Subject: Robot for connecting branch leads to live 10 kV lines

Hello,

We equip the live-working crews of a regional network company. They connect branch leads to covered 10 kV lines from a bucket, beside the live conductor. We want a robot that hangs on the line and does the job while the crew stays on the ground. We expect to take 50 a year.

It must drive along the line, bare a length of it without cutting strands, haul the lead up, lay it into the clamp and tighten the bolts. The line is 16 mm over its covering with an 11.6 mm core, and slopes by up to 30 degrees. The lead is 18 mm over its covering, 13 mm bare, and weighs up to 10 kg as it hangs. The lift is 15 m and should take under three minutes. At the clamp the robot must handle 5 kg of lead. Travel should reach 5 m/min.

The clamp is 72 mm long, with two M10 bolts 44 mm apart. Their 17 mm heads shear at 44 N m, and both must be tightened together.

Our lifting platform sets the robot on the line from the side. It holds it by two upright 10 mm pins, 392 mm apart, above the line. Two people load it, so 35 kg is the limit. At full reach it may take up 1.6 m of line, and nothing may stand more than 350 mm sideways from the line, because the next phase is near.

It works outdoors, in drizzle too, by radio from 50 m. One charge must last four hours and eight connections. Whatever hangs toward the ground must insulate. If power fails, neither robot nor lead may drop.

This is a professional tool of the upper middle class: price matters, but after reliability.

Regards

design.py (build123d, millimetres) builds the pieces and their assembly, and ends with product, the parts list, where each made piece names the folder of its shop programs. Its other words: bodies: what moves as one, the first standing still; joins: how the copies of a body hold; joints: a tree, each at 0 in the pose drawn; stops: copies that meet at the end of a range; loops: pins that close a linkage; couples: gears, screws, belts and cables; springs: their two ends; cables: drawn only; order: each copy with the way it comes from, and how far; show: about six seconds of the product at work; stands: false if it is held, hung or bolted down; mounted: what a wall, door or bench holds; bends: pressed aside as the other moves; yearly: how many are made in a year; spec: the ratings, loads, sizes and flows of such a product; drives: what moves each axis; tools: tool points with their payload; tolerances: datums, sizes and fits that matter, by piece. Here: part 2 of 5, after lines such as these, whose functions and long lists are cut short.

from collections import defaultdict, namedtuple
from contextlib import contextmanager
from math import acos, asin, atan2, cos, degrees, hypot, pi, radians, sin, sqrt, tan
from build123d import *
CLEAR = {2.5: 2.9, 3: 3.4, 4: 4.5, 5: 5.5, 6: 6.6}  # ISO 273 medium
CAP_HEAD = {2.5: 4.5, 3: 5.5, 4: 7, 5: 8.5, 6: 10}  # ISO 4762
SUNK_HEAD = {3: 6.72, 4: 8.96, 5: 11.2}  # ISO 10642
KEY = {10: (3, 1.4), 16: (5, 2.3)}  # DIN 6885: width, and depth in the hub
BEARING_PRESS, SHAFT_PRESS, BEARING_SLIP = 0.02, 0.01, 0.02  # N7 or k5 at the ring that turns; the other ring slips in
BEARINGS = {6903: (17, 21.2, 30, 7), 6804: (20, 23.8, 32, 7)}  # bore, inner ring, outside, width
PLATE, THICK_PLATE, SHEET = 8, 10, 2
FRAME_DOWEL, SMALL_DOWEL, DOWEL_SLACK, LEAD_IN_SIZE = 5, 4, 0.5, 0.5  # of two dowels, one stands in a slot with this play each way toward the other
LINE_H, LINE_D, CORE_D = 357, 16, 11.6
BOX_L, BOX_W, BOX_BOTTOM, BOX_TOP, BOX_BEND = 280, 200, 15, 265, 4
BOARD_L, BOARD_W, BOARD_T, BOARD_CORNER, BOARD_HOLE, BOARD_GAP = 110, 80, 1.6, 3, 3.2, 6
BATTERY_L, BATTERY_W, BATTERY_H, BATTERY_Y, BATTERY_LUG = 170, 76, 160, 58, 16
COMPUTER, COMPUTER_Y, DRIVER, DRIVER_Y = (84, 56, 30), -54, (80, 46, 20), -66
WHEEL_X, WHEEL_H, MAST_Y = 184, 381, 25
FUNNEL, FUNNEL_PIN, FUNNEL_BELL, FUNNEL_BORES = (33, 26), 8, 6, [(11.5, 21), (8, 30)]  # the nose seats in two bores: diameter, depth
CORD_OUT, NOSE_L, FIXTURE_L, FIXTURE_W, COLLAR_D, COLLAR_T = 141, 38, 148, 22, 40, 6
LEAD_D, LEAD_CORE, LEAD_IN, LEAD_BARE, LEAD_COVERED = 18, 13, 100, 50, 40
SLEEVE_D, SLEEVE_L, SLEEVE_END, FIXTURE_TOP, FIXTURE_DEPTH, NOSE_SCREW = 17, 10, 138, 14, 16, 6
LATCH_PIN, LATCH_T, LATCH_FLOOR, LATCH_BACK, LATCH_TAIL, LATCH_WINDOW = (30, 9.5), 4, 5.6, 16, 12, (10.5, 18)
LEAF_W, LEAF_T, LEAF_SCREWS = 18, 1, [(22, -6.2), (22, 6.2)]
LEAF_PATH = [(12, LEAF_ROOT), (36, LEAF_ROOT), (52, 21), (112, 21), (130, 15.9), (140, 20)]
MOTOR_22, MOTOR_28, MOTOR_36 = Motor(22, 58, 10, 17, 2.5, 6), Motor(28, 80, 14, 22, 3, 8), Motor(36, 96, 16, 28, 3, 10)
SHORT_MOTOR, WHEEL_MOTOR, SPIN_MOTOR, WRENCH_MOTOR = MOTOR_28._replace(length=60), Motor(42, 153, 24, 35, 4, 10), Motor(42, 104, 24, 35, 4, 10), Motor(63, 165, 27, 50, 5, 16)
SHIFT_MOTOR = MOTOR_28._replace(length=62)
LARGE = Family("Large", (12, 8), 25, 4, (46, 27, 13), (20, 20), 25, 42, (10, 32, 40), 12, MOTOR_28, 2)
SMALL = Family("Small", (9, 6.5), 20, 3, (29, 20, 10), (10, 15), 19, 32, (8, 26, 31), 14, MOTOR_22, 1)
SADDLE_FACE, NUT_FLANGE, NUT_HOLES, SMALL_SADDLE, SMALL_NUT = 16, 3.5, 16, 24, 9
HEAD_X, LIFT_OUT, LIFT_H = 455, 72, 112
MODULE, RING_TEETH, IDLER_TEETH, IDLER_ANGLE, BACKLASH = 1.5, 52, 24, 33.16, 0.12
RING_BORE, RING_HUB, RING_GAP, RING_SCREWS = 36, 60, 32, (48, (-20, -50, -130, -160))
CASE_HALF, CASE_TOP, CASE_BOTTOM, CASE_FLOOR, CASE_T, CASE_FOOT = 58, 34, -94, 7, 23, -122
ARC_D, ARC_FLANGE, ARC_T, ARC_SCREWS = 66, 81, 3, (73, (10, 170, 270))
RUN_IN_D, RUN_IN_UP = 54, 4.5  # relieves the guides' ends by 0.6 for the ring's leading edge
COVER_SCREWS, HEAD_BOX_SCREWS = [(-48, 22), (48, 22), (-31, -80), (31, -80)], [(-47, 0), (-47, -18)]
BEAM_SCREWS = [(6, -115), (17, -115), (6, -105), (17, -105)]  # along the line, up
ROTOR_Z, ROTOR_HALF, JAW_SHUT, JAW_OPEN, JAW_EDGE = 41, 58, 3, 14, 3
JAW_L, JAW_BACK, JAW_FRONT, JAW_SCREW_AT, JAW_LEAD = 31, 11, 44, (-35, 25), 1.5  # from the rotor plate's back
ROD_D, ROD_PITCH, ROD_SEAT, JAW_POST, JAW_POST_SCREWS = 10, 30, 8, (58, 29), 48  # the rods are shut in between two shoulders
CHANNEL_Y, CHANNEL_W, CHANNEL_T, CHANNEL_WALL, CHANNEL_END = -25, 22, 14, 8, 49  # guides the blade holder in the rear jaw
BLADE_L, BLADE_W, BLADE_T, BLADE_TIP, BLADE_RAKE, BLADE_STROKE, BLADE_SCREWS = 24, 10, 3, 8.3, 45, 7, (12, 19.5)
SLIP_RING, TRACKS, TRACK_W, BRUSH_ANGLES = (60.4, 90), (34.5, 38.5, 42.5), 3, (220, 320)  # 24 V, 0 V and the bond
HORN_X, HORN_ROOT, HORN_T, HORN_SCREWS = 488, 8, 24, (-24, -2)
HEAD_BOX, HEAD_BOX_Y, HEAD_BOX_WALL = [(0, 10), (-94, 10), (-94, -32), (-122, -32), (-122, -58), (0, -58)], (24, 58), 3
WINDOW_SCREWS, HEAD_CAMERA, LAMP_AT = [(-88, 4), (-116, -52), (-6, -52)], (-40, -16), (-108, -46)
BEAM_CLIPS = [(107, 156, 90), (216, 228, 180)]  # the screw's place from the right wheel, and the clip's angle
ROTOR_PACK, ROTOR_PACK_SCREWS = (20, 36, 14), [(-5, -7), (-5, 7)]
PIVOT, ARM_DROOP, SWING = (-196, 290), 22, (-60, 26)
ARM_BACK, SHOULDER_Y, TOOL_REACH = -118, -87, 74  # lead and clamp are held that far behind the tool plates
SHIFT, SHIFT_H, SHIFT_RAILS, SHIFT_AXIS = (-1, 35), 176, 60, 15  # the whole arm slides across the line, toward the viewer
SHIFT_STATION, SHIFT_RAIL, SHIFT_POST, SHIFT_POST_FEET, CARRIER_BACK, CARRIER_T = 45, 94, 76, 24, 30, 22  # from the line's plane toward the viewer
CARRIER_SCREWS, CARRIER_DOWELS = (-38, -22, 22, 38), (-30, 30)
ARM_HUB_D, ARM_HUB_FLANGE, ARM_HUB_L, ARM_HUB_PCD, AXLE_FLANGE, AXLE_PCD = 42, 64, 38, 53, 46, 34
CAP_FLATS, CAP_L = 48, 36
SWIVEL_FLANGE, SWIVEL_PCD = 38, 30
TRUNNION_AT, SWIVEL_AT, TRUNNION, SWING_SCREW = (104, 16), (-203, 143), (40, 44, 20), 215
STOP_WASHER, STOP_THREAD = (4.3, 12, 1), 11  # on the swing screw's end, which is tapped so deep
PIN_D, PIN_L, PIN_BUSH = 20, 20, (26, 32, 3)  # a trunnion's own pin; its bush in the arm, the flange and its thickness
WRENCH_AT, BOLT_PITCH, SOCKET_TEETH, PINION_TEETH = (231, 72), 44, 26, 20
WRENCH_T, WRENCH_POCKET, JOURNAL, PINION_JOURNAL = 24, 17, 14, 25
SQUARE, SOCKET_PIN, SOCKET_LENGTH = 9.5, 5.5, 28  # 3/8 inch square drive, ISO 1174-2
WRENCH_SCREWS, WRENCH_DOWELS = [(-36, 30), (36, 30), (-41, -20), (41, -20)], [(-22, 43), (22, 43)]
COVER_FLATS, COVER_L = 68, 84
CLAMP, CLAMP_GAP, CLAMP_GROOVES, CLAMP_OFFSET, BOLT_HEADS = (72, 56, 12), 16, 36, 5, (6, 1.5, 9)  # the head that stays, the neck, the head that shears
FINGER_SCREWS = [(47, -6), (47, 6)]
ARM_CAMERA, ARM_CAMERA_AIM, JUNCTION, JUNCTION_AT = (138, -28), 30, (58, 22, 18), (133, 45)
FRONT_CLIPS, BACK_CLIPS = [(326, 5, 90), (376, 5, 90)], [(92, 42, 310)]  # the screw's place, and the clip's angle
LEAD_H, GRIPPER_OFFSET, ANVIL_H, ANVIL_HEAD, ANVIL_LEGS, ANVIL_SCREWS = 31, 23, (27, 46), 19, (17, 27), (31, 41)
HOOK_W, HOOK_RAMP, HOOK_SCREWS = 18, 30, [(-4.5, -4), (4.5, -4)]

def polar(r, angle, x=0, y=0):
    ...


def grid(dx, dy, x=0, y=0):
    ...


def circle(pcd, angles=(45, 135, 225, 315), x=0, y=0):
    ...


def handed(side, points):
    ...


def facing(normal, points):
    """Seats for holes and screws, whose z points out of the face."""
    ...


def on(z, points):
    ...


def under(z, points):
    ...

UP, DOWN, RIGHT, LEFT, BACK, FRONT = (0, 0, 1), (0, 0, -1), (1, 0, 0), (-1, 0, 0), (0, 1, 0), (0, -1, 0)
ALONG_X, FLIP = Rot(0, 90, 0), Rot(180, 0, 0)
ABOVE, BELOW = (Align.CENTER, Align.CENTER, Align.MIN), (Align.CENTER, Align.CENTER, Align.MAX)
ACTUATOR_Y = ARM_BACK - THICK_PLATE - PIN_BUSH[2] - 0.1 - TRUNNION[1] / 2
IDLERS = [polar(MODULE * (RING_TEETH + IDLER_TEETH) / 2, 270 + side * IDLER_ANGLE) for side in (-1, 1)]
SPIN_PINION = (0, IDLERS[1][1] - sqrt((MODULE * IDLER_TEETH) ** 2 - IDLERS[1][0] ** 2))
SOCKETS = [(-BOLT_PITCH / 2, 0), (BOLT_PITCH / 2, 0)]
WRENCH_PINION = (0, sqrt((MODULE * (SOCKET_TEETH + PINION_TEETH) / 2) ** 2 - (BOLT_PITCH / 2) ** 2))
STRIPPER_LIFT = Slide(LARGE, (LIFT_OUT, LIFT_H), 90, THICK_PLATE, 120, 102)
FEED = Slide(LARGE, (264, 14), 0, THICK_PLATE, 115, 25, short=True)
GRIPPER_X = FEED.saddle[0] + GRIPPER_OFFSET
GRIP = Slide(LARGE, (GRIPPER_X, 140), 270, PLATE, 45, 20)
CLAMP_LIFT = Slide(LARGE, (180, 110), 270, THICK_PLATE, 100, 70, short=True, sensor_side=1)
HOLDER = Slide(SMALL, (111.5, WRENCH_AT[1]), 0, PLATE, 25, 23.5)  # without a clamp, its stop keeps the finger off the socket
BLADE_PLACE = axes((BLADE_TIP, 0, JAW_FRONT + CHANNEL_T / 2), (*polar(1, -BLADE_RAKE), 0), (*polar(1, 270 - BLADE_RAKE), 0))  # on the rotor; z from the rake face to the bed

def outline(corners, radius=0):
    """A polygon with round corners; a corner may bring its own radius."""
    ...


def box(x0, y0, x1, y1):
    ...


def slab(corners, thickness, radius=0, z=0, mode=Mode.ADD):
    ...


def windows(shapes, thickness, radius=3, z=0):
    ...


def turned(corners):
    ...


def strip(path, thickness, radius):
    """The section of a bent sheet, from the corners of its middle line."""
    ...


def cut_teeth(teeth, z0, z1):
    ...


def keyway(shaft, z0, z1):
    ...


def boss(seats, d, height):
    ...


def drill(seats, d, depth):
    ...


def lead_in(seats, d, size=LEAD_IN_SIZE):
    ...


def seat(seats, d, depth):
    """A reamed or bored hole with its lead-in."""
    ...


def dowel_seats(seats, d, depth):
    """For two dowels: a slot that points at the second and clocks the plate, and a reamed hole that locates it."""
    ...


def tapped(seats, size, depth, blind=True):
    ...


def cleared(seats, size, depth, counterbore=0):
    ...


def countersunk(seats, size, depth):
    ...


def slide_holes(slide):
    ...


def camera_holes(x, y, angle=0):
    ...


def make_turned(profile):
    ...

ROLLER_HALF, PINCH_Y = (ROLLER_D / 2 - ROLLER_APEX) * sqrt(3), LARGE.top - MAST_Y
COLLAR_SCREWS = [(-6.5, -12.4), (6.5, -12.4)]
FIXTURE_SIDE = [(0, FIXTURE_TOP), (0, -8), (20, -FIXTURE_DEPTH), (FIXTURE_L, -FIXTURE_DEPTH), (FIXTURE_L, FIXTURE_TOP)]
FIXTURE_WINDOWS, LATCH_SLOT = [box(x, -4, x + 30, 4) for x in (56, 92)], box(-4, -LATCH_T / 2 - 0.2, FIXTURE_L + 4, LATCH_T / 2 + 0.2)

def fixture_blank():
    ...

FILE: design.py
def make_fixture_body():  # the lead's bare end is pushed into the bore and leaves it lengthwise, however the fixture has turned on its cord
    with BuildPart() as body:
        add(fixture_blank())
        extrude(Plane.XZ * outline(FIXTURE_SIDE), FIXTURE_W, both=True, mode=Mode.INTERSECT)
        windows([LATCH_SLOT], FIXTURE_TOP, 0, z=LATCH_FLOOR)
        windows(FIXTURE_WINDOWS, FIXTURE_DEPTH, 3.5, z=-FIXTURE_DEPTH)
    return body.part


def make_fixture_collar():  # leads the stop sleeve in, and stops the latch both ways
    with BuildPart() as collar:
        Cylinder(COLLAR_D / 2, COLLAR_T, align=ABOVE)
        drill(on(COLLAR_T, [(0, 0)]), SLEEVE_D + 0.5, COLLAR_T)
        lead_in(on(COLLAR_T, [(0, 0)]), SLEEVE_D + 0.5, 1)
        windows([box(-LATCH_T / 2 - 1, LATCH_WINDOW[0], LATCH_T / 2 + 1, LATCH_WINDOW[1])], COLLAR_T, 0.5)
        cleared(on(COLLAR_T, COLLAR_SCREWS), 3, COLLAR_T)
    return collar.part


LATCH_PRESS, LATCH_TAB = 1.5, 2.5
LATCH_TIP = FUNNEL_BORES[0][0] / 2 + FUNNEL_BELL - (FUNNEL_BORES[1][1] - NOSE_L + LATCH_TAIL) + LATCH_PRESS


def make_fixture_latch():  # hooks behind the stop sleeve; over the last 1.5 mm of docking the funnel's bell presses its tail, which lifts the hook by 3.9
    top, low, hook, rest, end = FIXTURE_TOP - 1, LATCH_FLOOR + 0.8, LEAD_CORE / 2 + 0.2, LATCH_WINDOW[0], FIXTURE_L + COLLAR_T - 1
    belly = [(-LATCH_TAIL, LATCH_TIP - 1.7), (0, 8), (16, low + 0.4), (LATCH_PIN[0] + 8, low), (50, hook + 0.5), (108, hook + 0.5), (122, 9), (SLEEVE_END, 9), (SLEEVE_END, hook), (SLEEVE_END + 3, hook),
             (FIXTURE_L - 1, rest), (end, rest)]
    back = [(end, rest + LATCH_TAB), (FIXTURE_L - 2, rest + LATCH_TAB), (SLEEVE_END, LATCH_BACK), (122, LATCH_BACK), (112, top), (0, top), (-LATCH_TAIL, LATCH_TIP)]
    with BuildPart() as latch:
        slab(belly + back, LATCH_T, z=-LATCH_T / 2)
        drill(on(LATCH_T / 2, [LATCH_PIN]), 3.1, LATCH_T)
    return latch.part


def make_fixture_leaf():  # presses the latch shut
    with BuildPart() as leaf:
        extrude(Plane.XZ * strip(LEAF_PATH, LEAF_T, 4 * LEAF_T), LEAF_W / 2, both=True)
        cleared(on(LEAF_PATH[0][1] + LEAF_T / 2, LEAF_SCREWS), 3, LEAF_T)
    return leaf.part


# ---------------------------------------------------------------- stripper

GEAR_FROM, GEAR_TO = CASE_FLOOR + ARC_T + 0.1, CASE_T - ARC_T - 0.1
RING_TIP, IDLER_TIP = MODULE * (RING_TEETH / 2 + 1), MODULE * (IDLER_TEETH / 2 + 1)
RING_PROFILE = [(RING_BORE / 2, 1, 0.5), (RING_HUB / 2 - 0.04, 1, 0.5), (RING_HUB / 2 - 0.04, GEAR_FROM), (RING_TIP, GEAR_FROM), (RING_TIP, GEAR_TO),
                (RING_HUB / 2 - 0.04, GEAR_TO), (RING_HUB / 2 - 0.04, ROTOR_Z, 0.5), (RING_BORE / 2, ROTOR_Z, 0.5)]
ARC_PROFILE = [(RING_HUB / 2, -CASE_FLOOR), (ARC_D / 2 - 0.02, -CASE_FLOOR, 0.5), (ARC_D / 2 - 0.02, 0), (ARC_FLANGE / 2, 0), (ARC_FLANGE / 2, ARC_T), (RING_HUB / 2, ARC_T, 0.5)]
SPUR_FROM, SPUR_TO = GEAR_FROM + 0.4, GEAR_TO - 0.4
IDLER_PROFILE = [(5, CASE_FLOOR + 1.1, 0.4), (9, CASE_FLOOR + 1.1), (9, SPUR_FROM), (IDLER_TIP, SPUR_FROM), (IDLER_TIP, SPUR_TO), (9, SPUR_TO), (9, CASE_T - 1.1), (5, CASE_T - 1.1, 0.4)]
SPIN_PINION_PROFILE = [(5, 2.2, 0.4), (9, 2.2), (9, SPUR_FROM), (IDLER_TIP, SPUR_FROM), (IDLER_TIP, SPUR_TO), (9, SPUR_TO), (9, CASE_T - 0.2), (5, CASE_T - 0.2, 0.4)]
CASE_MOUTH = [(28, CASE_TOP), (RING_GAP / 2 + 1, 20, 2), (RING_GAP / 2 + 1, 0, 0), (-RING_GAP / 2 - 1, 0, 0), (-RING_GAP / 2 - 1, 20, 2), (-28, CASE_TOP)]
CASE_SIDES = [(-CASE_HALF, CASE_TOP, 8), (-CASE_HALF, -64, 10), (-36, CASE_BOTTOM, 8)]
PARK_SENSOR = facing(RIGHT, [(CASE_HALF, 0, (GEAR_FROM + GEAR_TO) / 2)])
BRUSH, BRUSH_SCREWS = (32, 55, 18, 5), [(50, -6), (50, 6)]  # from and to which radius, width, height
BRUSH_LEAF = (10, 0.3, 2.5)  # the radius of its bow, thickness, width
BRUSH_PLACES = [Pos(0, 0, PLATE) * Rot(0, 0, angle) for angle in BRUSH_ANGLES]  # further apart than the gap is wide


def case_outline(foot):
    stub = [(-PINCH_Y, CASE_BOTTOM, 4.5), (-PINCH_Y, CASE_FOOT), (PINCH_Y, CASE_FOOT), (PINCH_Y, CASE_BOTTOM, 4.5)]
    return CASE_SIDES + stub * foot + handed(-1, CASE_SIDES)[::-1] + CASE_MOUTH


def beam_screws(y):
    return facing(LEFT, [(y, up, along) for along, up in BEAM_SCREWS])


def make_stripper_beam():  # x from the right wheel
    x, top = STRIPPER_LIFT.saddle
    tip = HEAD_X - WHEEL_X + CASE_T + 4
    with BuildPart() as beam:
        slab([(x - 16, top + 16), (x + 16, top + 16), (x + 22, 248), (tip - 70, 262), (tip - 40, 258), (tip, 258), (tip, 236), (x + 44, 200), (x + 42, 146), (x + 28, 146), (x + 26, 212), (x - 16, top - 18)], PLATE, 4)
        windows([[(x + 46, 226), (x + 46, 234), (x + 120, 243), (x + 120, 236)], [(x + 46, 209), (x + 46, 218), (x + 120, 229), (x + 120, 224)],
                 [(x + 130, 237), (x + 130, 245), (x + 186, 251), (x + 186, 242)]], PLATE, 2)
        cleared(on(PLATE, STRIPPER_LIFT.payload_holes()), 3, PLATE)
        cleared(on(PLATE, [(HEAD_X - WHEEL_X + along, LINE_H + up) for along, up in BEAM_SCREWS]), 4, PLATE)
        tapped(on(PLATE, [clip[:2] for clip in BEAM_CLIPS]), 4, PLATE, blind=False)
    return beam.part


def make_gear_case():
    depth = CASE_T - CASE_FLOOR
    with BuildPart() as case:
        slab(case_outline(foot=True), CASE_T, 3)
        drill(on(CASE_T, [(0, 0)]), ARC_FLANGE + 2, depth)
        drill(on(CASE_T, IDLERS), 2 * IDLER_TIP + 3, depth)
        drill(on(CASE_T, [SPIN_PINION]), 2 * IDLER_TIP + 7, depth)
        drill(on(CASE_FLOOR, [(0, 0)]), ARC_D, CASE_FLOOR)
        seat(on(CASE_FLOOR, IDLERS), 8, CASE_FLOOR)
        drill(on(CASE_FLOOR, [SPIN_PINION]), SPIN_MOTOR.boss, CASE_FLOOR)
        countersunk(on(CASE_FLOOR, circle(SPIN_MOTOR.pcd, y=SPIN_PINION[1])), 4, CASE_FLOOR)
        tapped(on(CASE_FLOOR, circle(*ARC_SCREWS)), 3, CASE_FLOOR, blind=False)
        tapped(on(CASE_T, COVER_SCREWS), 4, 11)
        cleared(on(CASE_T, HEAD_BOX_SCREWS), 4, CASE_T)
        tapped(beam_screws(-PINCH_Y), 4, 11)
        drill(PARK_SENSOR, 5, CASE_HALF - RING_TIP)  # M5 x 0.5
    return case.part


def make_gear_cover():
    with BuildPart() as cover:
        slab(case_outline(foot=False), PLATE, 3)
        drill(under(0, [(0, 0)]), ARC_D, PLATE)
        seat(under(0, IDLERS), 8, PLATE)
        tapped(under(0, circle(*ARC_SCREWS)), 3, PLATE, blind=False)
        countersunk(on(PLATE, COVER_SCREWS + HEAD_BOX_SCREWS), 4, PLATE)
        tapped([place * hole for place in BRUSH_PLACES for hole in on(0, BRUSH_SCREWS)], 3, PLATE, blind=False)
    return cover.part


def open_ring(gap):
    slab(box(-gap / 2, 0, gap / 2, ARC_FLANGE), 2 * ROTOR_Z + 2, z=-ROTOR_Z - 1, mode=Mode.SUBTRACT)


def make_arc_guide():
    with BuildPart() as guide:
        turned(ARC_PROFILE)
        open_ring(RING_GAP + 2)
        drill(on(ARC_T, [(0, RUN_IN_UP)]), RUN_IN_D, ARC_T + CASE_FLOOR)
        countersunk(on(ARC_T, circle(*ARC_SCREWS)), 3, ARC_T)
    return guide.part


def make_ring_gear():
    with BuildPart() as ring:
        turned(RING_PROFILE)
        cut_teeth(RING_TEETH, GEAR_FROM, GEAR_TO)
        open_ring(RING_GAP)
        tapped(on(ROTOR_Z, circle(*RING_SCREWS)), 4, 9)
    return ring.part


def make_idler():
    with BuildPart() as idler:
        turned(IDLER_PROFILE)
        cut_teeth(IDLER_TEETH, SPUR_FROM, SPUR_TO)
    return idler.part


def make_spin_pinion():
    with BuildPart() as pinion:
        turned(SPIN_PINION_PROFILE)
        cut_teeth(IDLER_TEETH, SPUR_FROM, SPUR_TO)
        keyway(SPIN_MOTOR.shaft, 0, CASE_T)
    return pinion.part


def horn_screws(x):
    return facing(LEFT, [(x, y, THICK_PLATE / 2) for y in HORN_SCREWS])


JAW_Y, JAW_Z = JAW_SCREW_AT
JAW_OUT, RODS_Y = JAW_EDGE + JAW_L, [JAW_Y + side * ROD_PITCH / 2 for side in (-1, 1)]
SLIP_END = RING_GAP / 2 + TRACK_W + 0.2
SLIP_PADS = [(side * SLIP_END, sqrt(r ** 2 - SLIP_END ** 2)) for side, r in zip((1, 1, -1), TRACKS)]  # the leads are soldered on behind the tracks' ends, clear of the rotor plate
JAW_POST_X = ROTOR_HALF - THICK_PLATE
ROD_L = 2 * (JAW_POST_X + ROD_SEAT) - 0.2
JAW_POST_HOLES = [(ROTOR_HALF - THICK_PLATE / 2, JAW_Y + side * JAW_POST_SCREWS / 2) for side in (-1, 1)]
ROTOR_PACK_AT = (ROTOR_PACK[0] / 2 - ROTOR_HALF, JAW_Y, JAW_FRONT + 1)
JAW_NUTS = {1: (8, 12, 15), -1: (6, SMALL_NUT, 12)}  # thread, barrel, flange: the rear jaw's nut passes over the screw's thinner half
CHANNEL_TOP, CHANNEL_AXIS, HOLDER_FRONT, HOLDER_STOP = JAW_FRONT + CHANNEL_T, JAW_FRONT + CHANNEL_T / 2, 11, 13
CHANNEL_LOW, CHANNEL_HIGH = CHANNEL_Y - CHANNEL_W / 2, CHANNEL_Y + CHANNEL_W / 2
WALLS_Y = (CHANNEL_LOW - CHANNEL_WALL / 2, CHANNEL_HIGH + CHANNEL_WALL / 2)
LID_SCREWS, LID_T, BLADE_PLATE_T, BOND_SCREW = [(27, WALLS_Y[0]), (37, WALLS_Y[0]), (37, WALLS_Y[1])], 3, 6, (17, -29)


def make_rotor_plate():
    mouth, top, bottom = RING_GAP / 2 + 1, 28, JAW_Y - JAW_POST[0] / 2
    with BuildPart() as plate:
        slab([(-ROTOR_HALF, top), (-ROTOR_HALF, bottom), (ROTOR_HALF, bottom), (ROTOR_HALF, -4), (36, top), (24, top), (mouth, 18), (mouth, -mouth, mouth - 0.5),
              (-mouth, -mouth, mouth - 0.5), (-mouth, 18), (-24, top)], THICK_PLATE, 4)
        windows([box(-38, bottom + 8, 38, -SLIP_RING[1] / 2 + 5)], THICK_PLATE, 4)
        countersunk(on(THICK_PLATE, circle(*RING_SCREWS)), 4, THICK_PLATE)
        tapped(on(THICK_PLATE, JAW_POST_HOLES + handed(-1, JAW_POST_HOLES)), 4, THICK_PLATE, blind=False)
        tapped(horn_screws(-ROTOR_HALF), 4, 10)
    return plate.part


def make_slip_ring():  # a circuit board with three gilt tracks, open like the ring gear
    with BuildPart() as board:
        turned(box(SLIP_RING[0] / 2, 0, SLIP_RING[1] / 2, BOARD_T))
        open_ring(RING_GAP + 2)
    return board.part


def make_jaw_post(side):  # x across the rods, y from the rotor plate; the rear one (1) carries the motor, the front one the rotor pack
    half, axis, height = JAW_POST[0] / 2, JAW_Z - THICK_PLATE, JAW_POST[1] if side > 0 else ROTOR_PACK_AT[2] - THICK_PLATE
    top = lambda places: facing(BACK, [(x, height, THICK_PLATE / 2) for x in places])
    with BuildPart() as post:
        slab(box(-half, 0, half, height), THICK_PLATE, 1)
        seat(rods := on(THICK_PLATE, [(y - JAW_Y, axis) for y in RODS_Y]), ROD_D, ROD_SEAT)
        drill(rods, 7, THICK_PLATE)
        cleared(top(y - JAW_Y for _, y in JAW_POST_HOLES), 4, height, counterbore=height - 22)
        if side > 0:
            seat(under(0, [(0, axis)]), SHORT_MOTOR.boss, THICK_PLATE)
            cleared(on(THICK_PLATE, circle(SHORT_MOTOR.pcd, y=axis)), 3, THICK_PLATE, counterbore=3.5)
        else:
            tapped(top(y for _, y in ROTOR_PACK_SCREWS), 3, 7)
    return post.part


def make_jaw(side):  # a V of 90 degrees that runs ahead of the blade, on covering that is still whole; the rear one (1) guides the blade holder
    apex, low = LINE_D / 2 * sqrt(2), RODS_Y[0] - 9
    lip, (thread, barrel, flange) = apex - JAW_EDGE, JAW_NUTS[side]
    vee = [(JAW_EDGE + 9, 24), (JAW_EDGE, lip + 2, 1), (JAW_EDGE, lip, 0), (apex, 0, 4.5), (JAW_EDGE, -lip, 0), (JAW_EDGE, low), (JAW_OUT, low), (JAW_OUT, -6), (JAW_OUT - 12, 24)]
    face = lambda places: facing((side, 0, 0), [(side * JAW_OUT, y, JAW_Z) for y in places])
    with BuildPart() as jaw:
        slab(handed(side, vee), JAW_FRONT - JAW_BACK, 2, z=JAW_BACK)
        if side > 0:
            bottom, top, stop = CHANNEL_LOW - CHANNEL_WALL, CHANNEL_HIGH + CHANNEL_WALL, HOLDER_STOP - BLADE_STROKE
            slab([(JAW_OUT - 4, bottom - 6), (JAW_OUT, bottom - 6), (JAW_OUT, bottom, 4.2), (CHANNEL_END, bottom), (CHANNEL_END, top), (JAW_OUT, top, 4.2), (JAW_OUT - 4, top + 10)], 4, z=JAW_FRONT - 4)
            slab([(JAW_EDGE, bottom), (CHANNEL_END, bottom), (CHANNEL_END, CHANNEL_LOW), (stop, CHANNEL_LOW, 4.2), (stop, CHANNEL_Y), (JAW_EDGE, CHANNEL_Y)], CHANNEL_T, z=JAW_FRONT)
            slab([(JAW_OUT - 4, CHANNEL_HIGH), (CHANNEL_END, CHANNEL_HIGH), (CHANNEL_END, top), (JAW_OUT, top)], CHANNEL_T, z=JAW_FRONT)
            tapped(on(CHANNEL_TOP, LID_SCREWS), 3, 6)
            tapped(facing(RIGHT, [(CHANNEL_END, y, CHANNEL_AXIS) for y in WALLS_Y]), 4, 7)
        seat(face(RODS_Y), ROD_D + 2, JAW_L)
        drill(face([JAW_Y]), barrel, JAW_L)
        drill(face([JAW_Y]), flange + 0.5, 2)
    return jaw.part


def on_blade(along, across):
    return tuple((BLADE_PLACE * Pos(along, 0, across)).position)[:2]


def blade_screws(z):
    return [BLADE_PLACE * place for place in under(z, [(x, 0) for x in BLADE_SCREWS])]


def make_blade_holder():  # the cut presses the blade onto this bed and against its heel, and the holder onto the channel's wall
    low, high, tail = CHANNEL_LOW + 0.03, CHANNEL_HIGH - 0.03, CHANNEL_END - 2
    toe, heel = on_blade((HOLDER_FRONT - on_blade(0, BLADE_T)[0]) / cos(radians(BLADE_RAKE)), BLADE_T), on_blade(BLADE_L, BLADE_T)
    shoulder = (heel[0] + (high - heel[1]) * tan(radians(BLADE_RAKE)), high)
    with BuildPart() as holder:
        slab([(HOLDER_STOP, low, 4.5), (tail, low, 1), (tail, high, 1), shoulder, heel, toe, (HOLDER_FRONT, CHANNEL_Y + 7), (HOLDER_STOP, CHANNEL_Y + 1, 4.2)], CHANNEL_T - 0.1, z=JAW_FRONT + 0.05)
        drill(on(CHANNEL_TOP, [heel]), 3, CHANNEL_T)  # relief
        tapped(blade_screws(BLADE_T), 3, 6)
        seat(facing(RIGHT, [(tail, CHANNEL_Y, CHANNEL_AXIS)]), SMALL_NUT, 18)
        tapped(on(CHANNEL_TOP - 0.05, [BOND_SCREW]), 3, 6)
    return holder.part


def make_channel_lid():
    bottom, top = CHANNEL_LOW - CHANNEL_WALL, CHANNEL_HIGH + CHANNEL_WALL
    with BuildPart() as lid:
        slab([(22, bottom), (CHANNEL_END, bottom), (CHANNEL_END, top), (JAW_OUT - 1, top), (22, CHANNEL_Y)], LID_T, 1)
        cleared(on(LID_T, LID_SCREWS), 3, LID_T)
    return lid.part


def make_blade_motor_plate():
    half = CHANNEL_W / 2 + CHANNEL_WALL + 1
    with BuildPart() as plate:
        slab(box(-half, -MOTOR_22.d / 2, half, MOTOR_22.d / 2), BLADE_PLATE_T, 2)
        seat(under(0, [(0, 0)]), MOTOR_22.boss, BLADE_PLATE_T)
        cleared(on(BLADE_PLATE_T, circle(MOTOR_22.pcd)), 2.5, BLADE_PLATE_T, counterbore=3)
        cleared(on(BLADE_PLATE_T, [(y - CHANNEL_Y, 0) for y in WALLS_Y]), 4, BLADE_PLATE_T)
    return plate.part


BLADE_BEVEL, SIDE_EDGE_AT, SIDE_EDGE_SKEW, SIDE_BEVEL = 30, (0, -3), -20, 45


def make_blade():  # lies bevel down like a plane iron, with 15 degrees of clearance; the side edge parts the strip from what stays
    side_edge = Plane((*SIDE_EDGE_AT, 0), x_dir=(*polar(1, SIDE_EDGE_SKEW + 90), 0), z_dir=(*polar(1, SIDE_EDGE_SKEW), 0))
    with BuildPart() as blade:
        extrude(Plane.XZ * outline([(0, 0), (BLADE_L, 0), (BLADE_L, BLADE_T), (BLADE_T / tan(radians(BLADE_BEVEL)), BLADE_T)]), BLADE_W / 2, both=True)
        extrude(side_edge * outline([(-BLADE_L, 0), (0, 0), (BLADE_T / tan(radians(SIDE_BEVEL)), BLADE_T), (-BLADE_L, BLADE_T)]), BLADE_L, both=True, mode=Mode.SUBTRACT)
        countersunk(under(0, [(x, 0) for x in BLADE_SCREWS]), 3, BLADE_T)
    return blade.part


def make_horn():  # shields the jaws and leads the peeled strip away
    finger = [(56, 26, 9), (160, 33, 14), (176, 50, 14), (202, 28, 14), (168, 0, 30), (50, -5, 9)]
    with BuildPart() as horn:
        slab(finger, HORN_T)
        fillet(horn.edges().group_by(Axis.Z)[-1], 8)
        slab([(4, 6), (24, 6), (34, -4), (44, 10), (62, 22), (88, 20), (88, -34), (36, -62), (4, -62)], HORN_ROOT, 3)
        windows([[(21, -8), (21, -48), (34, -48), (46, -40), (38, -16)], [(50, -16), (56, -36), (76, -26), (76, -14)]], HORN_ROOT)
        cleared(on(HORN_ROOT, [(HEAD_X + ROTOR_Z + THICK_PLATE / 2 - HORN_X, y) for y in HORN_SCREWS]), 4, HORN_ROOT)
    return horn.part


HEAD_BOX_DEPTH = HEAD_BOX_Y[1] - HEAD_BOX_Y[0]
HEAD_BOX_INSERTS = facing(RIGHT, [(0, up, -across - HEAD_BOX_Y[0]) for across, up in HEAD_BOX_SCREWS])
HEAD_BOX_GROMMETS = facing(FRONT, [(x, HEAD_BOX[4][1], 16) for x in (-66, -46, -26)])


def make_head_box():  # houses the stripper's camera, its lamp and the cable joints
    wall, (_, top), (step, mid), (left, bottom) = HEAD_BOX_WALL, HEAD_BOX[0], HEAD_BOX[2], HEAD_BOX[4]
    room = [(-11, top - wall), (step + wall, top - wall), (step + wall, mid - wall), (left + wall, mid - wall), (left + wall, bottom + wall), (-11, bottom + wall)]
    with BuildPart() as housing:
        slab([(*HEAD_BOX[0], 1), *HEAD_BOX[1:5], (*HEAD_BOX[5], 1)], HEAD_BOX_DEPTH, 6)
        chamfer(housing.edges().group_by(Axis.Z)[-1], 0.8)
        windows([room], HEAD_BOX_DEPTH - wall, 3.5)
        boss(on(0, WINDOW_SCREWS), 9, HEAD_BOX_DEPTH - wall)
        windows([box(step + 6, mid - 1, -6, mid + 1)], 1, 0, z=HEAD_BOX_DEPTH - 0.6)
        drill(under(0, WINDOW_SCREWS), 2.3, 11)
        drill(HEAD_BOX_INSERTS, 5, 10)
        cleared(on(HEAD_BOX_DEPTH, camera_holes(*HEAD_CAMERA)), 3, wall)
        drill(on(HEAD_BOX_DEPTH, [LAMP_AT]), 5.2, wall)
        drill(HEAD_BOX_GROMMETS, 12, wall + 1)
    return housing.part


def make_head_window():
    with BuildPart() as window:
        slab([(*HEAD_BOX[0], 1), *HEAD_BOX[1:5], (*HEAD_BOX[5], 1)], SHEET, 6)
        cleared(on(SHEET, WINDOW_SCREWS), 3, SHEET)
    return window.part


# ---------------------------------------------------------------- lead arm

AXLE_STAND = SHOULDER_Y - THICK_PLATE - ARM_BACK - 6  # from the shoulder plate to the hub
AXLE_END, AXLE_SEAT = AXLE_STAND + ARM_HUB_L, (BEARINGS[6804][0] - BEARING_SLIP) / 2
AXLE_PROFILE = [(0, -8), (9.99, -8, 0.5), (9.99, 0), (AXLE_FLANGE / 2, 0, 0.5), (AXLE_FLANGE / 2, 10, 0.5), (11.8, 10), (11.8, AXLE_STAND), (AXLE_SEAT, AXLE_STAND), (AXLE_SEAT, AXLE_END),
                (9.5, AXLE_END), (9.5, AXLE_END + 1.3), (AXLE_SEAT, AXLE_END + 1.3), (AXLE_SEAT, AXLE_END + 4, 0.5), (0, AXLE_END + 4)]  # groove to DIN 471
ARM_SEAT = (BEARINGS[6804][2] - BEARING_PRESS) / 2
ARM_HUB_PROFILE = [(ARM_SEAT, 0, 0.4), (ARM_HUB_FLANGE / 2, 0, 0.5), (ARM_HUB_FLANGE / 2, 6), (ARM_HUB_D / 2 - 0.02, 6), (ARM_HUB_D / 2 - 0.02, ARM_HUB_L, 0.5), (ARM_SEAT, ARM_HUB_L, 0.4),
                   (ARM_SEAT, ARM_HUB_L - 7), (14, ARM_HUB_L - 7), (14, 7), (ARM_SEAT, 7)]
SWIVEL_STAND = SHOULDER_Y - THICK_PLATE - ACTUATOR_Y - TRUNNION[1] / 2
SWIVEL_D = 25
SWIVEL_PROFILE = [(6, -8, 0.4), (8.99, -8, 0.5), (8.99, 0), (SWIVEL_FLANGE / 2, 0, 0.5), (SWIVEL_FLANGE / 2, 8, 0.5), (SWIVEL_D / 2, 8), (SWIVEL_D / 2, SWIVEL_STAND - 0.1, 0.5),
                  (PIN_D / 2, SWIVEL_STAND - 0.1, 0.5), (PIN_D / 2, SWIVEL_STAND - PIN_L - 2), (6, SWIVEL_STAND - PIN_L - 2)]
CAP_FROM, CAP_SCREW = 18, 25
CAP_CABLE = facing(RIGHT, [(CAP_FLATS / 2, 0, CAP_L - 7)])  # for the angle sensor


def cap_screws(r, z):
    return facing(BACK, [(0, r, z)]) + facing(FRONT, [(0, -r, z)])


def make_shift_post():
    half, motor = SHIFT_MOTOR.d / 2 + 1, SHIFT_MOTOR
    with BuildPart() as post:
        extrude(Plane.YZ * outline([(-half, 0, 0), (half, 0, 0), (half, SHIFT_AXIS + half - 1), (-half, SHIFT_AXIS + half - 1)], 3), THICK_PLATE, dir=RIGHT)
        seat(facing(LEFT, [(0, 0, SHIFT_AXIS)]), motor.boss, THICK_PLATE)
        cleared(facing(RIGHT, [(THICK_PLATE, y, z) for y, z in circle(motor.pcd, y=SHIFT_AXIS)]), 3, THICK_PLATE, counterbore=3.5)
        tapped(under(0, [(THICK_PLATE / 2, side * SHIFT_POST_FEET / 2) for side in (-1, 1)]), 3, 7)
    return post.part


def carrier_face(places):
    return facing(RIGHT, [(-SHOULDER_Y, h, CARRIER_T / 2) for h in places])


CARRIER_BOLTS = [hole for side in (-1, 1) for hole in grid(*LARGE.holes, SHIFT_STATION, side * SHIFT_RAILS / 2)]


def make_carrier():  # spans the two carriages over the shift motor, and takes the shoulder plate on its end
    half, groove = SHIFT_RAILS / 2 + 14, SHIFT_MOTOR.d / 2 + 2
    with BuildPart() as carrier:
        slab(box(CARRIER_BACK, -half, -SHOULDER_Y, half), CARRIER_T, 1)
        windows([box(0, -groove, 1 - SHOULDER_Y, groove)], SHIFT_AXIS + groove - 1 - LARGE.carriage[2], 0)
        cleared(on(CARRIER_T, CARRIER_BOLTS), 3, CARRIER_T, counterbore=CARRIER_T - 13)
        tapped(carrier_face(CARRIER_SCREWS), 5, 12)
        seat(carrier_face(CARRIER_DOWELS), FRAME_DOWEL, 8)
    return carrier.part


def on_shoulder(out, heights):
    """Places on the shoulder plate, so far out from the end plate and so far above the shift screw."""
    return [(-BOX_L / 2 - out - PIVOT[0], SHIFT_H + h - PIVOT[1]) for h in heights]


CARRIER_MID, SHIFT_NUT_SCREWS = LARGE.carriage[2] + CARRIER_T / 2, (-NUT_HOLES / 2, NUT_HOLES / 2)


def make_shoulder_plate():  # about the arm's pivot
    (x, y), reach = (SWIVEL_AT[0] - PIVOT[0], SWIVEL_AT[1] - PIVOT[1]), SHIFT_RAILS / 2 + 14
    (low, below, above, high), tab = on_shoulder(LARGE.carriage[2], (-reach, -16, 16, reach)), on_shoulder(3, (-12, 12))
    with BuildPart() as plate:
        slab([low, below, *tab, above, high, (28, 28, 26), (-30, 28, 24), (-22, -70, 20), (x - 20, y - 20, 18), (x + 24, y - 20, 8), (x + 36, low[1])], THICK_PLATE, 3)
        windows([[(-12, -36), (0, -36), (0, -122), (-10, -122)], [(8, -36), (22, -36), (20, -122), (8, -122)]], THICK_PLATE)
        seat(on(THICK_PLATE, [(0, 0)]), 20, THICK_PLATE)
        cleared(on(THICK_PLATE, circle(AXLE_PCD) + on_shoulder(CARRIER_MID, CARRIER_SCREWS)), 5, THICK_PLATE)
        dowel_seats(on(THICK_PLATE, on_shoulder(CARRIER_MID, CARRIER_DOWELS)), FRAME_DOWEL, THICK_PLATE)
        seat(on(THICK_PLATE, [(x, y)]), 18, THICK_PLATE)
        cleared(on(THICK_PLATE, circle(SWIVEL_PCD, x=x, y=y)), 4, THICK_PLATE)
        drill(on(THICK_PLATE, on_shoulder(SHIFT_AXIS, [0])), 10.4, THICK_PLATE)
        tapped(on(THICK_PLATE, on_shoulder(SHIFT_AXIS, SHIFT_NUT_SCREWS)), 3, THICK_PLATE, blind=False)
    return plate.part


def make_axle():
    with BuildPart() as axle:
        turned(AXLE_PROFILE)
        tapped(under(0, circle(AXLE_PCD)), 5, 10, blind=False)
        drill(on(AXLE_END + 4, [(0, 0)]), 6.1, 2.5)  # the encoder's magnet
    return axle.part


def make_swivel_bush():  # carries the swing screw's nut
    with BuildPart() as bush:
        turned(SWIVEL_PROFILE)
        tapped(under(0, circle(SWIVEL_PCD)), 4, 8, blind=False)
    return bush.part

def make_arm_hub():
    with BuildPart() as hub:
        turned(ARM_HUB_PROFILE)
        countersunk(under(0, circle(ARM_HUB_PCD)), 4, 6)
        tapped(cap_screws(ARM_HUB_D / 2, CAP_SCREW), 3, 7.5, blind=False)
    return hub.part


def eight_sided_cup(flats, length, bore, floor):
    slab([polar(flats / 2 / cos(pi / 8), 22.5 + 45 * k) for k in range(8)], length, 4)
    drill(under(0, [(0, 0)]), bore, length - floor)


def make_pivot_cap():
    with BuildPart() as cap:
        eight_sided_cup(CAP_FLATS, CAP_L, ARM_HUB_D + 0.4, 3)
        chamfer(cap.edges().group_by(Axis.Z)[-1], 1.5)
        cleared(cap_screws(CAP_FLATS / 2, CAP_SCREW - CAP_FROM), 3, 5)
        drill(CAP_CABLE, 4, 6)
    return cap.part


def make_arm_plate():
    (x, top), stop = CLAMP_LIFT.start, CLAMP_LIFT.start[1] - CLAMP_LIFT.room - 2 * LARGE.post[0]
    tip, notch, room = FEED.start[0] + FEED.room + 2 * LARGE.post[0], WRENCH_AT[0], WRENCH_MOTOR.d / 2 + 1.5
    pocket = [(130, -22), (132, 2, 13), (x - 19, 2, 13)]  # takes the swivel bush when the arm is right down
    edge = [(-32, 33, 30), (-32, -32, 30), (13, -32, 28), (23, -22, 3), *pocket, (x - 17, stop), (x + 17, stop), (x + 22, -38), (228, -44), (252, -4), (tip, -4, 2), (tip, 64), (392, 76, 20),
            (notch + room, 62), (notch + room, 35, 20), (notch - room, 35, 20), (notch - room, top + 1), (x - 18, top + 1), (x - 19, 60), (124, 56), (72, 44, 30), (30, 33, 30)]
    ladder = [box(u, -14, u + 14, 2) for u in (46, 68)] + [box(204, -28, 222, -12), box(204, -4, 232, 26)]
    lights = [box(92, -16, 122, -5), box(136, 11, 158, 27), [(42, 12), (42, 26), (80, 36), (80, 12)], box(240, 6, 260, 26), box(272, 36, 306, 54), box(314, 34, 376, 56), box(384, 34, 418, 56), box(425, 30, 441, 56)]
    with BuildPart() as arm:
        slab(edge, THICK_PLATE, 4)
        windows(ladder + lights, THICK_PLATE)
        seat(on(THICK_PLATE, [(0, 0)]), ARM_HUB_D, THICK_PLATE)
        tapped(on(THICK_PLATE, circle(ARM_HUB_PCD)), 4, THICK_PLATE, blind=False)
        seat(under(0, [TRUNNION_AT]), PIN_BUSH[0], THICK_PLATE)
        countersunk(under(0, camera_holes(*JUNCTION_AT)), 3, THICK_PLATE)
        tapped(on(THICK_PLATE, [clip[:2] for clip in FRONT_CLIPS + BACK_CLIPS]), 4, THICK_PLATE, blind=False)
        slide_holes(FEED)
        slide_holes(CLAMP_LIFT)
    return arm.part


def make_trunnion():  # one holds the swing motor, the other its nut; the pin is of one piece with the block
    length, width, height = TRUNNION
    with BuildPart() as block:
        extrude(Plane.XZ * outline(box(-length / 2, -height / 2, length / 2, height / 2), 2), width / 2, both=True)
        boss(facing(BACK, [(0, width / 2, 0)]), PIN_D - 0.06, PIN_L + 0.2)
        seat(under(-height / 2, [(0, 0)]), MOTOR_36.boss, height)
        cleared(on(height / 2, circle(MOTOR_36.pcd)), 3, height, counterbore=4)
        tapped(facing(BACK, [(0, width / 2 + PIN_L + 0.2, 0)]), 6, 12)
    return block.part


def at_wrench(points):
    return [(WRENCH_AT[0] + x, WRENCH_AT[1] + y) for x, y in points]


WRENCH_EDGE = [(-48, -27), (52, -27), (52, 14), (40, 44), (22, 60), (-22, 60), (-40, 44), (-48, 14)]
WRENCH_MOTOR_SCREWS = circle(WRENCH_MOTOR.pcd, (0, 90, 180, 270), *WRENCH_PINION)
SOCKET_TIP, PINION_TIP = MODULE * (SOCKET_TEETH / 2 + 1), MODULE * (PINION_TEETH / 2 + 1)
SOCKET_GEAR_PROFILE = [(0, -7), (JOURNAL / 2 - 0.02, -7, 0.5), (JOURNAL / 2 - 0.02, 1.1), (SOCKET_TIP, 1.1), (SOCKET_TIP, WRENCH_POCKET - 1.1), (JOURNAL / 2 - 0.02, WRENCH_POCKET - 1.1),
                       (JOURNAL / 2 - 0.02, WRENCH_T + 0.5), (6.3, WRENCH_T + 0.5), (6.3, WRENCH_T + 10, 0.8), (0, WRENCH_T + 10)]
PINION_BORE, PINION_NECK = WRENCH_MOTOR.shaft / 2 + 0.03, PINION_JOURNAL / 2 - 0.02  # the pinion runs in bushes of its own, so the motor's shaft takes only torque
WRENCH_PINION_PROFILE = [(PINION_BORE, -5.5, 0.4), (PINION_NECK, -5.5, 0.4), (PINION_NECK, 1.1), (PINION_TIP, 1.1), (PINION_TIP, WRENCH_POCKET - 1.1), (PINION_NECK, WRENCH_POCKET - 1.1),
                         (PINION_NECK, WRENCH_T - 1, 0.4), (PINION_BORE, WRENCH_T - 1, 0.4)]


def make_tool_plate():
    (x, y), (tail, row) = CLAMP_LIFT.saddle, HOLDER.start
    fin = [(x - 18, 30), (ARM_CAMERA[0] - 22, -8), (ARM_CAMERA[0] - 16, ARM_CAMERA[1] - 16), (ARM_CAMERA[0] + 14, ARM_CAMERA[1] - 16), (x - 16, y - 16), (x + 16, y - 16), (x + 20, WRENCH_AT[1] - 27)]
    with BuildPart() as plate:
        slab(at_wrench(WRENCH_EDGE[1:]) + [(tail, row + 14), (tail, row - 14), (x - 18, row - 14)] + fin, PLATE, 4)
        cleared(on(PLATE, CLAMP_LIFT.payload_holes()), 3, PLATE)
        seat(on(PLATE, at_wrench(SOCKETS)), JOURNAL + 2, PLATE)
        seat(on(PLATE, at_wrench([WRENCH_PINION])), PINION_JOURNAL + 2, PLATE)
        countersunk(on(PLATE, at_wrench(WRENCH_MOTOR_SCREWS)), 5, PLATE)
        tapped(on(PLATE, at_wrench(WRENCH_SCREWS)), 4, PLATE, blind=False)
        dowel_seats(on(PLATE, at_wrench(WRENCH_DOWELS)), SMALL_DOWEL, PLATE)
        countersunk(under(0, camera_holes(*ARM_CAMERA, ARM_CAMERA_AIM + 90)), 3, PLATE)
        slide_holes(HOLDER)
    return plate.part


def make_wrench_case():
    with BuildPart() as case:
        slab(WRENCH_EDGE, WRENCH_T, 4)
        drill(under(0, SOCKETS), 2 * SOCKET_TIP + 2, WRENCH_POCKET)
        drill(under(0, [WRENCH_PINION]), 2 * PINION_TIP + 3, WRENCH_POCKET)
        windows([box(-BOLT_PITCH / 2, -10, BOLT_PITCH / 2, 16)], WRENCH_POCKET, 0)
        seat(under(WRENCH_POCKET, SOCKETS), JOURNAL + 2, WRENCH_T - WRENCH_POCKET)
        seat(under(WRENCH_POCKET, [WRENCH_PINION]), PINION_JOURNAL + 2, WRENCH_T - WRENCH_POCKET)
        cleared(on(WRENCH_T, WRENCH_SCREWS), 4, WRENCH_T, counterbore=2)
        seat(under(0, WRENCH_DOWELS), SMALL_DOWEL, WRENCH_T)
        tapped(on(WRENCH_T, FINGER_SCREWS), 4, 12)
    return case.part


def make_socket_gear():
    with BuildPart() as gear:
        turned(SOCKET_GEAR_PROFILE)
        cut_teeth(SOCKET_TEETH, 0, WRENCH_POCKET)
        with BuildSketch(Plane.XY.offset(WRENCH_T + 0.5)):
            Circle(JOURNAL)
            Rectangle(SQUARE, SQUARE, mode=Mode.SUBTRACT)
        extrude(amount=10, mode=Mode.SUBTRACT)
        seat(facing(FRONT, [(0, -SQUARE / 2, WRENCH_T + 0.5 + SOCKET_PIN)]), 3, SQUARE)
    return gear.part


def make_wrench_pinion():
    with BuildPart() as pinion:
        turned(WRENCH_PINION_PROFILE)
        cut_teeth(PINION_TEETH, 0, WRENCH_POCKET)
        keyway(WRENCH_MOTOR.shaft, -PLATE, WRENCH_T)
    return pinion.part


def make_motor_cover():
    with BuildPart() as cover:
        eight_sided_cup(COVER_FLATS, COVER_L, WRENCH_MOTOR.d + 0.5, 6)
        chamfer(cover.edges().group_by(Axis.Z)[-1], 2)
        cleared(cap_screws(COVER_FLATS / 2, COVER_L - 16), 3, 6)
    return cover.part


CLAMP_Z = TOOL_REACH + CLAMP_OFFSET  # the lead, which is held 5 short of the open clamp's middle, slides into the near half's groove
CLAMP_FACE = CLAMP_Z - CLAMP_GAP / 2 - CLAMP[2]
FINGER_TOP, CLAMP_PIN = CLAMP_FACE + 7, CLAMP_FACE + 3.5


def make_fixed_finger():
    with BuildPart() as finger:
        slab(box(CLAMP[0] / 2, -12, WRENCH_EDGE[1][0], 12), FINGER_TOP - WRENCH_T, 2, z=WRENCH_T)
        cleared(on(FINGER_TOP, FINGER_SCREWS), 4, FINGER_TOP - WRENCH_T, counterbore=12)
    return finger.part


def make_moving_finger():
    (x, y), tip = HOLDER.saddle, WRENCH_AT[0] - CLAMP[0] / 2
    with BuildPart() as finger:
        slab(box(x - 11, y - 12, tip, y + 12), FINGER_TOP - SMALL.top, 2)
        windows([box(x - 20, y - 20, tip - 12, y + 20)], FINGER_TOP, 0, z=THICK_PLATE)
        cleared(on(THICK_PLATE, HOLDER.payload_holes()), 3, THICK_PLATE)
        seat(facing(RIGHT, [(tip, y, CLAMP_PIN - SMALL.top)]), 4, 12)
    return finger.part


def anvil_screws():
    return [(GRIPPER_X + side * sum(ANVIL_LEGS) / 2, y) for side in (-1, 1) for y in ANVIL_SCREWS]


def make_gripper_plate():
    x, top = GRIP.start
    edge = [(-31, -34), (31, -34), (31, 208), (21, 208), (19, top + 1), (-18, top + 1), (-18, 116), (-31, 100), (-31, 36), (-36.5, 30), (-36.5, -2), (-31, -8)]
    with BuildPart() as plate:
        slab([(x + u, w) for u, w in edge], PLATE, 3)
        windows([box(x - 24, -27, x - 3, -3), box(x + 3, -27, x + 24, -3), box(x - 25, 66, x - 16, 94), box(x + 16, 66, x + 24, 124)], PLATE, 2)
        cleared(on(PLATE, FEED.payload_holes()), 3, PLATE)
        countersunk(under(0, anvil_screws()), 4, PLATE)
        slide_holes(GRIP)
    return plate.part


HANGER_FACE, LEAD_TOP = LARGE.top + PLATE, LEAD_H + LEAD_CORE / 2


def make_anvil():  # straddles the hook's slide; y runs from the gripper plate to the lead; the lead lies under a flat roof, so the shift draws the gripper on and off it
    (inner, leg), (low, high), tip = ANVIL_LEGS, ANVIL_H, TOOL_REACH + 10
    half = [(HOOK_W / 2 + 2, HANGER_FACE + 1, 3.5), (HOOK_W / 2 + 2, LARGE.top + 2, 1), (inner, LARGE.top + 2, 3.5), (inner, 0, 0), (leg, 0, 0), (leg, HANGER_FACE + 2), (ANVIL_HEAD, HANGER_FACE + 2, 3.5), (ANVIL_HEAD, tip)]
    with BuildPart() as anvil:
        slab(half + handed(-1, half)[::-1], high - low, 2, z=-high)
        windows([box(-leg, TOOL_REACH - LEAD_CORE / 2, leg, tip + 1)], LEAD_TOP - low, 0, z=-LEAD_TOP)
        tapped(facing(FRONT, [(x - GRIPPER_X, 0, -y) for x, y in anvil_screws()]), 4, 10)
    return anvil.part


def make_hook_hanger():
    x, y = GRIP.saddle
    half = [(HOOK_W / 2, -14), (HOOK_W / 2, y - 14), (15, y - 14), (15, y + 16)]
    with BuildPart() as hanger:
        slab([(x + u, w) for u, w in half + handed(-1, half)[::-1]], PLATE, 2)
        cleared(on(PLATE, GRIP.payload_holes()), 3, PLATE)
        cleared(on(PLATE, [(x + u, w) for u, w in HOOK_SCREWS]), 4, PLATE)
    return hanger.part


HOOK_REACH, HOOK_SHUT = TOOL_REACH - HANGER_FACE, 4 - GRIP.drawn


def make_hook():  # its ramp gathers the bare lead and presses it into the anvil's corner
    slope, inner, outer = tan(radians(HOOK_RAMP)), 10, 10
    top = LEAD_H - LEAD_CORE / 2 / cos(radians(HOOK_RAMP)) + HOOK_SHUT
    with BuildPart() as hook:
        slab([(0, -14), (HOOK_REACH - inner, -14), (HOOK_REACH + outer, 0), (HOOK_REACH + outer, top + outer * slope, 1), (HOOK_REACH - inner, top - inner * slope, 5), (0, top - inner * slope)], HOOK_W, 2, z=-HOOK_W / 2)
        tapped(facing(LEFT, [(0, w, u) for u, w in HOOK_SCREWS]), 4, 10)
    return hook.part


# ---------------------------------------------------------------- bought parts

def hexagon(seats, flats, depth, mode=Mode.SUBTRACT):
    for place in seats:
        extrude(place * outline([polar(flats / sqrt(3), 60 * k) for k in range(6)]), depth, dir=Plane(place).z_dir * -1, mode=mode)


def make_screw(kind, size, length):
    r, point, key = size / 2, 0.12 * size, {2.5: 2, 3: 2.5, 4: 3, 5: 4, 6: 5}[size]
    if kind == "Cap":
        head, top = [(r, 0), (CAP_HEAD[size] / 2, 0), (CAP_HEAD[size] / 2, size, 0.09 * size), (0, size)], size
    elif kind == "Button":
        head, top = [(r, 0), (0.95 * size, 0), (0.95 * size, 0.08 * size), (0.8 * size, 0.3 * size), (0.42 * size, 0.55 * size), (0, 0.55 * size)], 0.55 * size
    else:
        head, top = [(r, r - SUNK_HEAD[size] / 2), (SUNK_HEAD[size] / 2, 0), (0, 0)], 0
    with BuildPart() as screw:
        turned([(0, -length), (r, -length, point)] + head)
        hexagon([Pos(0, 0, top)], key if kind == "Cap" else {3: 2, 4: 2.5, 5: 3, 6: 4}[size], 0.45 * size)
    return screw.part


def make_set_screw(size, length):
    with BuildPart() as screw:
        turned([(0, -length), (size / 2, -length, 0.12 * size), (size / 2, 0), (0, 0)])
        hexagon([Pos(0, 0, 0)], size / 2, 0.75 * size)
    return screw.part


SHOULDER_SCREWS = {8: (6, 11, 13, 5.5, 4)}  # ISO 7379: thread, its length, head, its height, key


def make_shoulder_screw(d, length):
    thread, tail, head, height, key = SHOULDER_SCREWS[d]
    length += 0.2  # the shoulder is made over its size
    with BuildPart() as screw:
        turned([(0, -tail), (thread / 2, -tail, 0.7), (thread / 2, 0), (d / 2 - 0.02, 0), (d / 2 - 0.02, length), (head / 2, length), (head / 2, length + height, 0.5), (0, length + height)])
        hexagon([Pos(0, 0, length + height)], key, height * 0.6)
    return screw.part


def make_tube(bore, outside, z0, z1):
    return make_turned([(bore / 2, z0), (outside / 2, z0), (outside / 2, z1), (bore / 2, z1)])


def make_inner_ring(size):
    bore, ring, _, width = BEARINGS[size]
    return make_tube(bore, ring, 0, width)


def make_outer_ring(size):
    _, ring, outside, width = BEARINGS[size]
    return make_turned([(ring / 2 + 0.1, 0.3), (outside / 2 - 2, 0.3), (outside / 2 - 2, 0), (outside / 2, 0, 0.3), (outside / 2, width, 0.3), (outside / 2 - 2, width),
                        (outside / 2 - 2, width - 0.3), (ring / 2 + 0.1, width - 0.3)])


def make_bush(bore, length):
    return make_turned([(bore / 2 + 0.02, 1 - length), (bore / 2 + 1, 1 - length, 0.4), (bore / 2 + 1, 0), (bore / 2 + 4, 0), (bore / 2 + 4, 1), (bore / 2 + 0.02, 1)])


def make_dowel(d, length):
    return make_turned([(0, 0), (d / 2, 0, d / 10), (d / 2, length, d / 10), (0, length)])


def motor_socket(motor):
    """The keyed socket on a motor's encoder cap, or on the side of the wrench motor's case."""
    if motor is SHIFT_MOTOR:
        return Pos(0, 0, -motor.length - 5) * FLIP
    return Pos(0, motor.d / 2 + 5, 7 - motor.length if motor is not WRENCH_MOTOR else -60) * Rot(-90, 0, 0)


def sensor_socket(motor):
    """A slide motor's second socket, which takes the home sensor's plug."""
    return Rot(0, 0, 90) * motor_socket(motor)


def motor_holes(motor):
    return circle(motor.pcd, (0, 90, 180, 270)) if motor in (WHEEL_MOTOR, WRENCH_MOTOR) else circle(motor.pcd)


def make_gear_motor(motor, sensor=False):
    r, gear, cap = motor.d / 2, -0.36 * motor.length, 14 - motor.length
    sockets = [motor_socket(motor)] + [sensor_socket(motor)] * sensor
    with BuildPart() as case:
        turned([(0, -motor.length), (r, -motor.length, 1), (r, cap), (r - 0.5, cap), (r - 0.5, gear), (r, gear), (r, 0, 0.4), (motor.boss / 2 - 0.02, 0), (motor.boss / 2 - 0.02, 2, 0.3), (0, 2)])
        drill(on(2, [(0, 0)]), motor.shaft + 0.1, 8)
        drill(on(-2.9, [(0, 0)]), motor.shaft + 3.2, 3.1)
        drill(on(0, motor_holes(motor)), motor.screw, 2.2 * motor.screw)
        boss([place * Pos(0, 0, -7) for place in sockets], 9, 7)
        drill(sockets, 7, 2)
        if motor is WRENCH_MOTOR:
            drill(cap_screws(r, 10 - motor.length), 3, 6)
    return case.part


def make_keyed_shaft(d, length):
    width, depth = KEY[d]
    with BuildPart() as shaft:
        turned([(0, -5.9), (d / 2 + 1.5, -5.9), (d / 2 + 1.5, -3), (d / 2 - 0.005, -3), (d / 2 - 0.005, length, 0.5), (0, length)])
        slab(box(0, 0.01 - width / 2, d / 2 + depth - 0.2, width / 2 - 0.01), 16, z=length - 18)
    return shaft.part


def make_lead_screw(d, length):
    return make_turned([(0, -5.8), (d / 2, -5.8), (d / 2, length, 0.6), (0, length)])


JAW_SCREW_STEP, JAW_SCREW_L, BLADE_SCREW_L, SHIFT_SCREW_L = ROTOR_HALF - 2, ROTOR_HALF + JAW_POST_X - 1, 24, 62


def make_swing_screw():
    with BuildPart() as screw:
        add(make_lead_screw(10, SWING_SCREW))
        drill(on(SWING_SCREW, [(0, 0)]), 4, STOP_THREAD)
    return screw.part


def make_jaw_screw():  # right-handed next to the motor, thinner and left-handed beyond
    return make_turned([(0, -5.8), (4, -5.8), (4, JAW_SCREW_STEP, 0.6), (3, JAW_SCREW_STEP), (3, JAW_SCREW_L, 0.6), (0, JAW_SCREW_L)])


def make_sleeve_nut(d, barrel, flange):
    return make_flanged_nut(d, barrel - 0.04, flange, 2, 12, [], 0)


def make_flanged_nut(d, barrel, flange, thickness, length, holes, hole):
    with BuildPart() as nut:
        turned([(d / 2, -length), (barrel / 2, -length, 0.4), (barrel / 2, 0), (flange / 2, 0), (flange / 2, thickness), (d / 2, thickness)])
        if holes:
            drill(on(thickness, holes), hole, thickness)
    return nut.part


def rail_section(family, play):
    w, h = family.rail[0] / 2 + play, family.rail[1]
    half = [(w, 0), (w, 0.45 * h), (w - 0.9, 0.58 * h), (w - 0.9, 0.68 * h), (w, 0.8 * h), (w, h + play)]
    return Plane.YZ * outline(half + handed(-1, half)[::-1])


def make_rail(family, length, holes):
    with BuildPart() as rail:
        extrude(rail_section(family, 0), length / 2, both=True)
        drill(under(0, [(x, 0) for x in holes]), family.screw, family.rail[1])
    return rail.part


def make_carriage(family):
    length, width, height = family.carriage
    with BuildPart() as carriage:
        slab(box(6 - length / 2, -width / 2, length / 2 - 6, width / 2), height - 2.5, z=2.5)
        slab(box(-length / 2, 0.4 - width / 2, length / 2, width / 2 - 0.4), height - 3, z=2.5)  # end caps with wipers
        extrude(rail_section(family, 0.1), length, both=True, mode=Mode.SUBTRACT)
        drill(on(height, grid(*family.holes)), 3, 3.5)
    return carriage.part


def plug_sockets(seats, d=7):
    """Keyed round sockets on a unit's faces."""
    boss(seats, d, SOCKET_L)
    drill([place * Pos(0, 0, SOCKET_L) for place in seats], d - 2, 2)


def make_unit(size, holes, screw, sockets=(), corner=3, socket_d=7):
    """A boxed unit that is screwed on from below."""
    with BuildPart() as unit:
        slab(box(-size[0] / 2, -size[1] / 2, size[0] / 2, size[1] / 2), size[2], corner)
        chamfer(unit.edges().group_by(Axis.Z)[-1], 1)
        drill(under(0, holes), screw, 8)
        if sockets:
            plug_sockets(sockets, socket_d)
    return unit.part


CAMERA, SOCKET_L = (34, 26, 22), 5
CAMERA_SIDE = facing(FRONT, [(x, -CAMERA[1] / 2, CAMERA[2] / 2) for x, _ in camera_holes(0, 0)])
CAMERA_SOCKETS = facing(RIGHT, [(CAMERA[0] / 2, 0, CAMERA[2] / 2)])
JUNCTION_SOCKETS = [*facing(LEFT, [(-JUNCTION[0] / 2, 0, JUNCTION[2] / 2)]), *facing(BACK, [(x, JUNCTION[1] / 2, JUNCTION[2] / 2) for x in (-21, -7, 7, 21)]),
                    *facing(FRONT, [(x, -JUNCTION[1] / 2, JUNCTION[2] / 2) for x in (-7, 7, 21)])]  # the sleeves of its moulded-in leads
ROTOR_PACK_SOCKETS = facing(FRONT, [(x, -ROTOR_PACK[1] / 2, ROTOR_PACK[2] / 2) for x in (-5, 5)]) + facing(BACK, [(0, ROTOR_PACK[1] / 2, ROTOR_PACK[2] / 2)])  # jaws, blade, supply
COMPUTER_SOCKETS = on(COMPUTER[2], [(x, 10) for x in range(-28, 29, 14)] + [(28, 22)])
PROBE_SOCKETS = under(-PLATE, [(0, 0)])
DRIVER_SOCKETS = on(DRIVER[2], [(-27, -8), (27, -8), (-9, -8), (9, -8)])  # wrench, bus, shift, its home sensor
BATTERY_SOCKETS = facing(RIGHT, [(BATTERY_L / 2, y, z) for y, z in ((-6, 60), (-6, 80), (0, 130))])


def make_camera():
    with BuildPart() as camera:
        add(make_unit(CAMERA, camera_holes(0, 0), 3, CAMERA_SOCKETS))
        drill(CAMERA_SIDE, 3, 7)
        boss(on(CAMERA[2], [(0, 0)]), 16, 5)
        drill(on(CAMERA[2] + 5, [(0, 0)]), 11, 1.5)
    return camera.part


def make_rotor_pack():
    with BuildPart() as pack:
        add(make_unit(ROTOR_PACK, ROTOR_PACK_SCREWS, CLEAR[3], ROTOR_PACK_SOCKETS, corner=1.5))
        cleared(on(ROTOR_PACK[2], ROTOR_PACK_SCREWS), 3, ROTOR_PACK[2])
    return pack.part
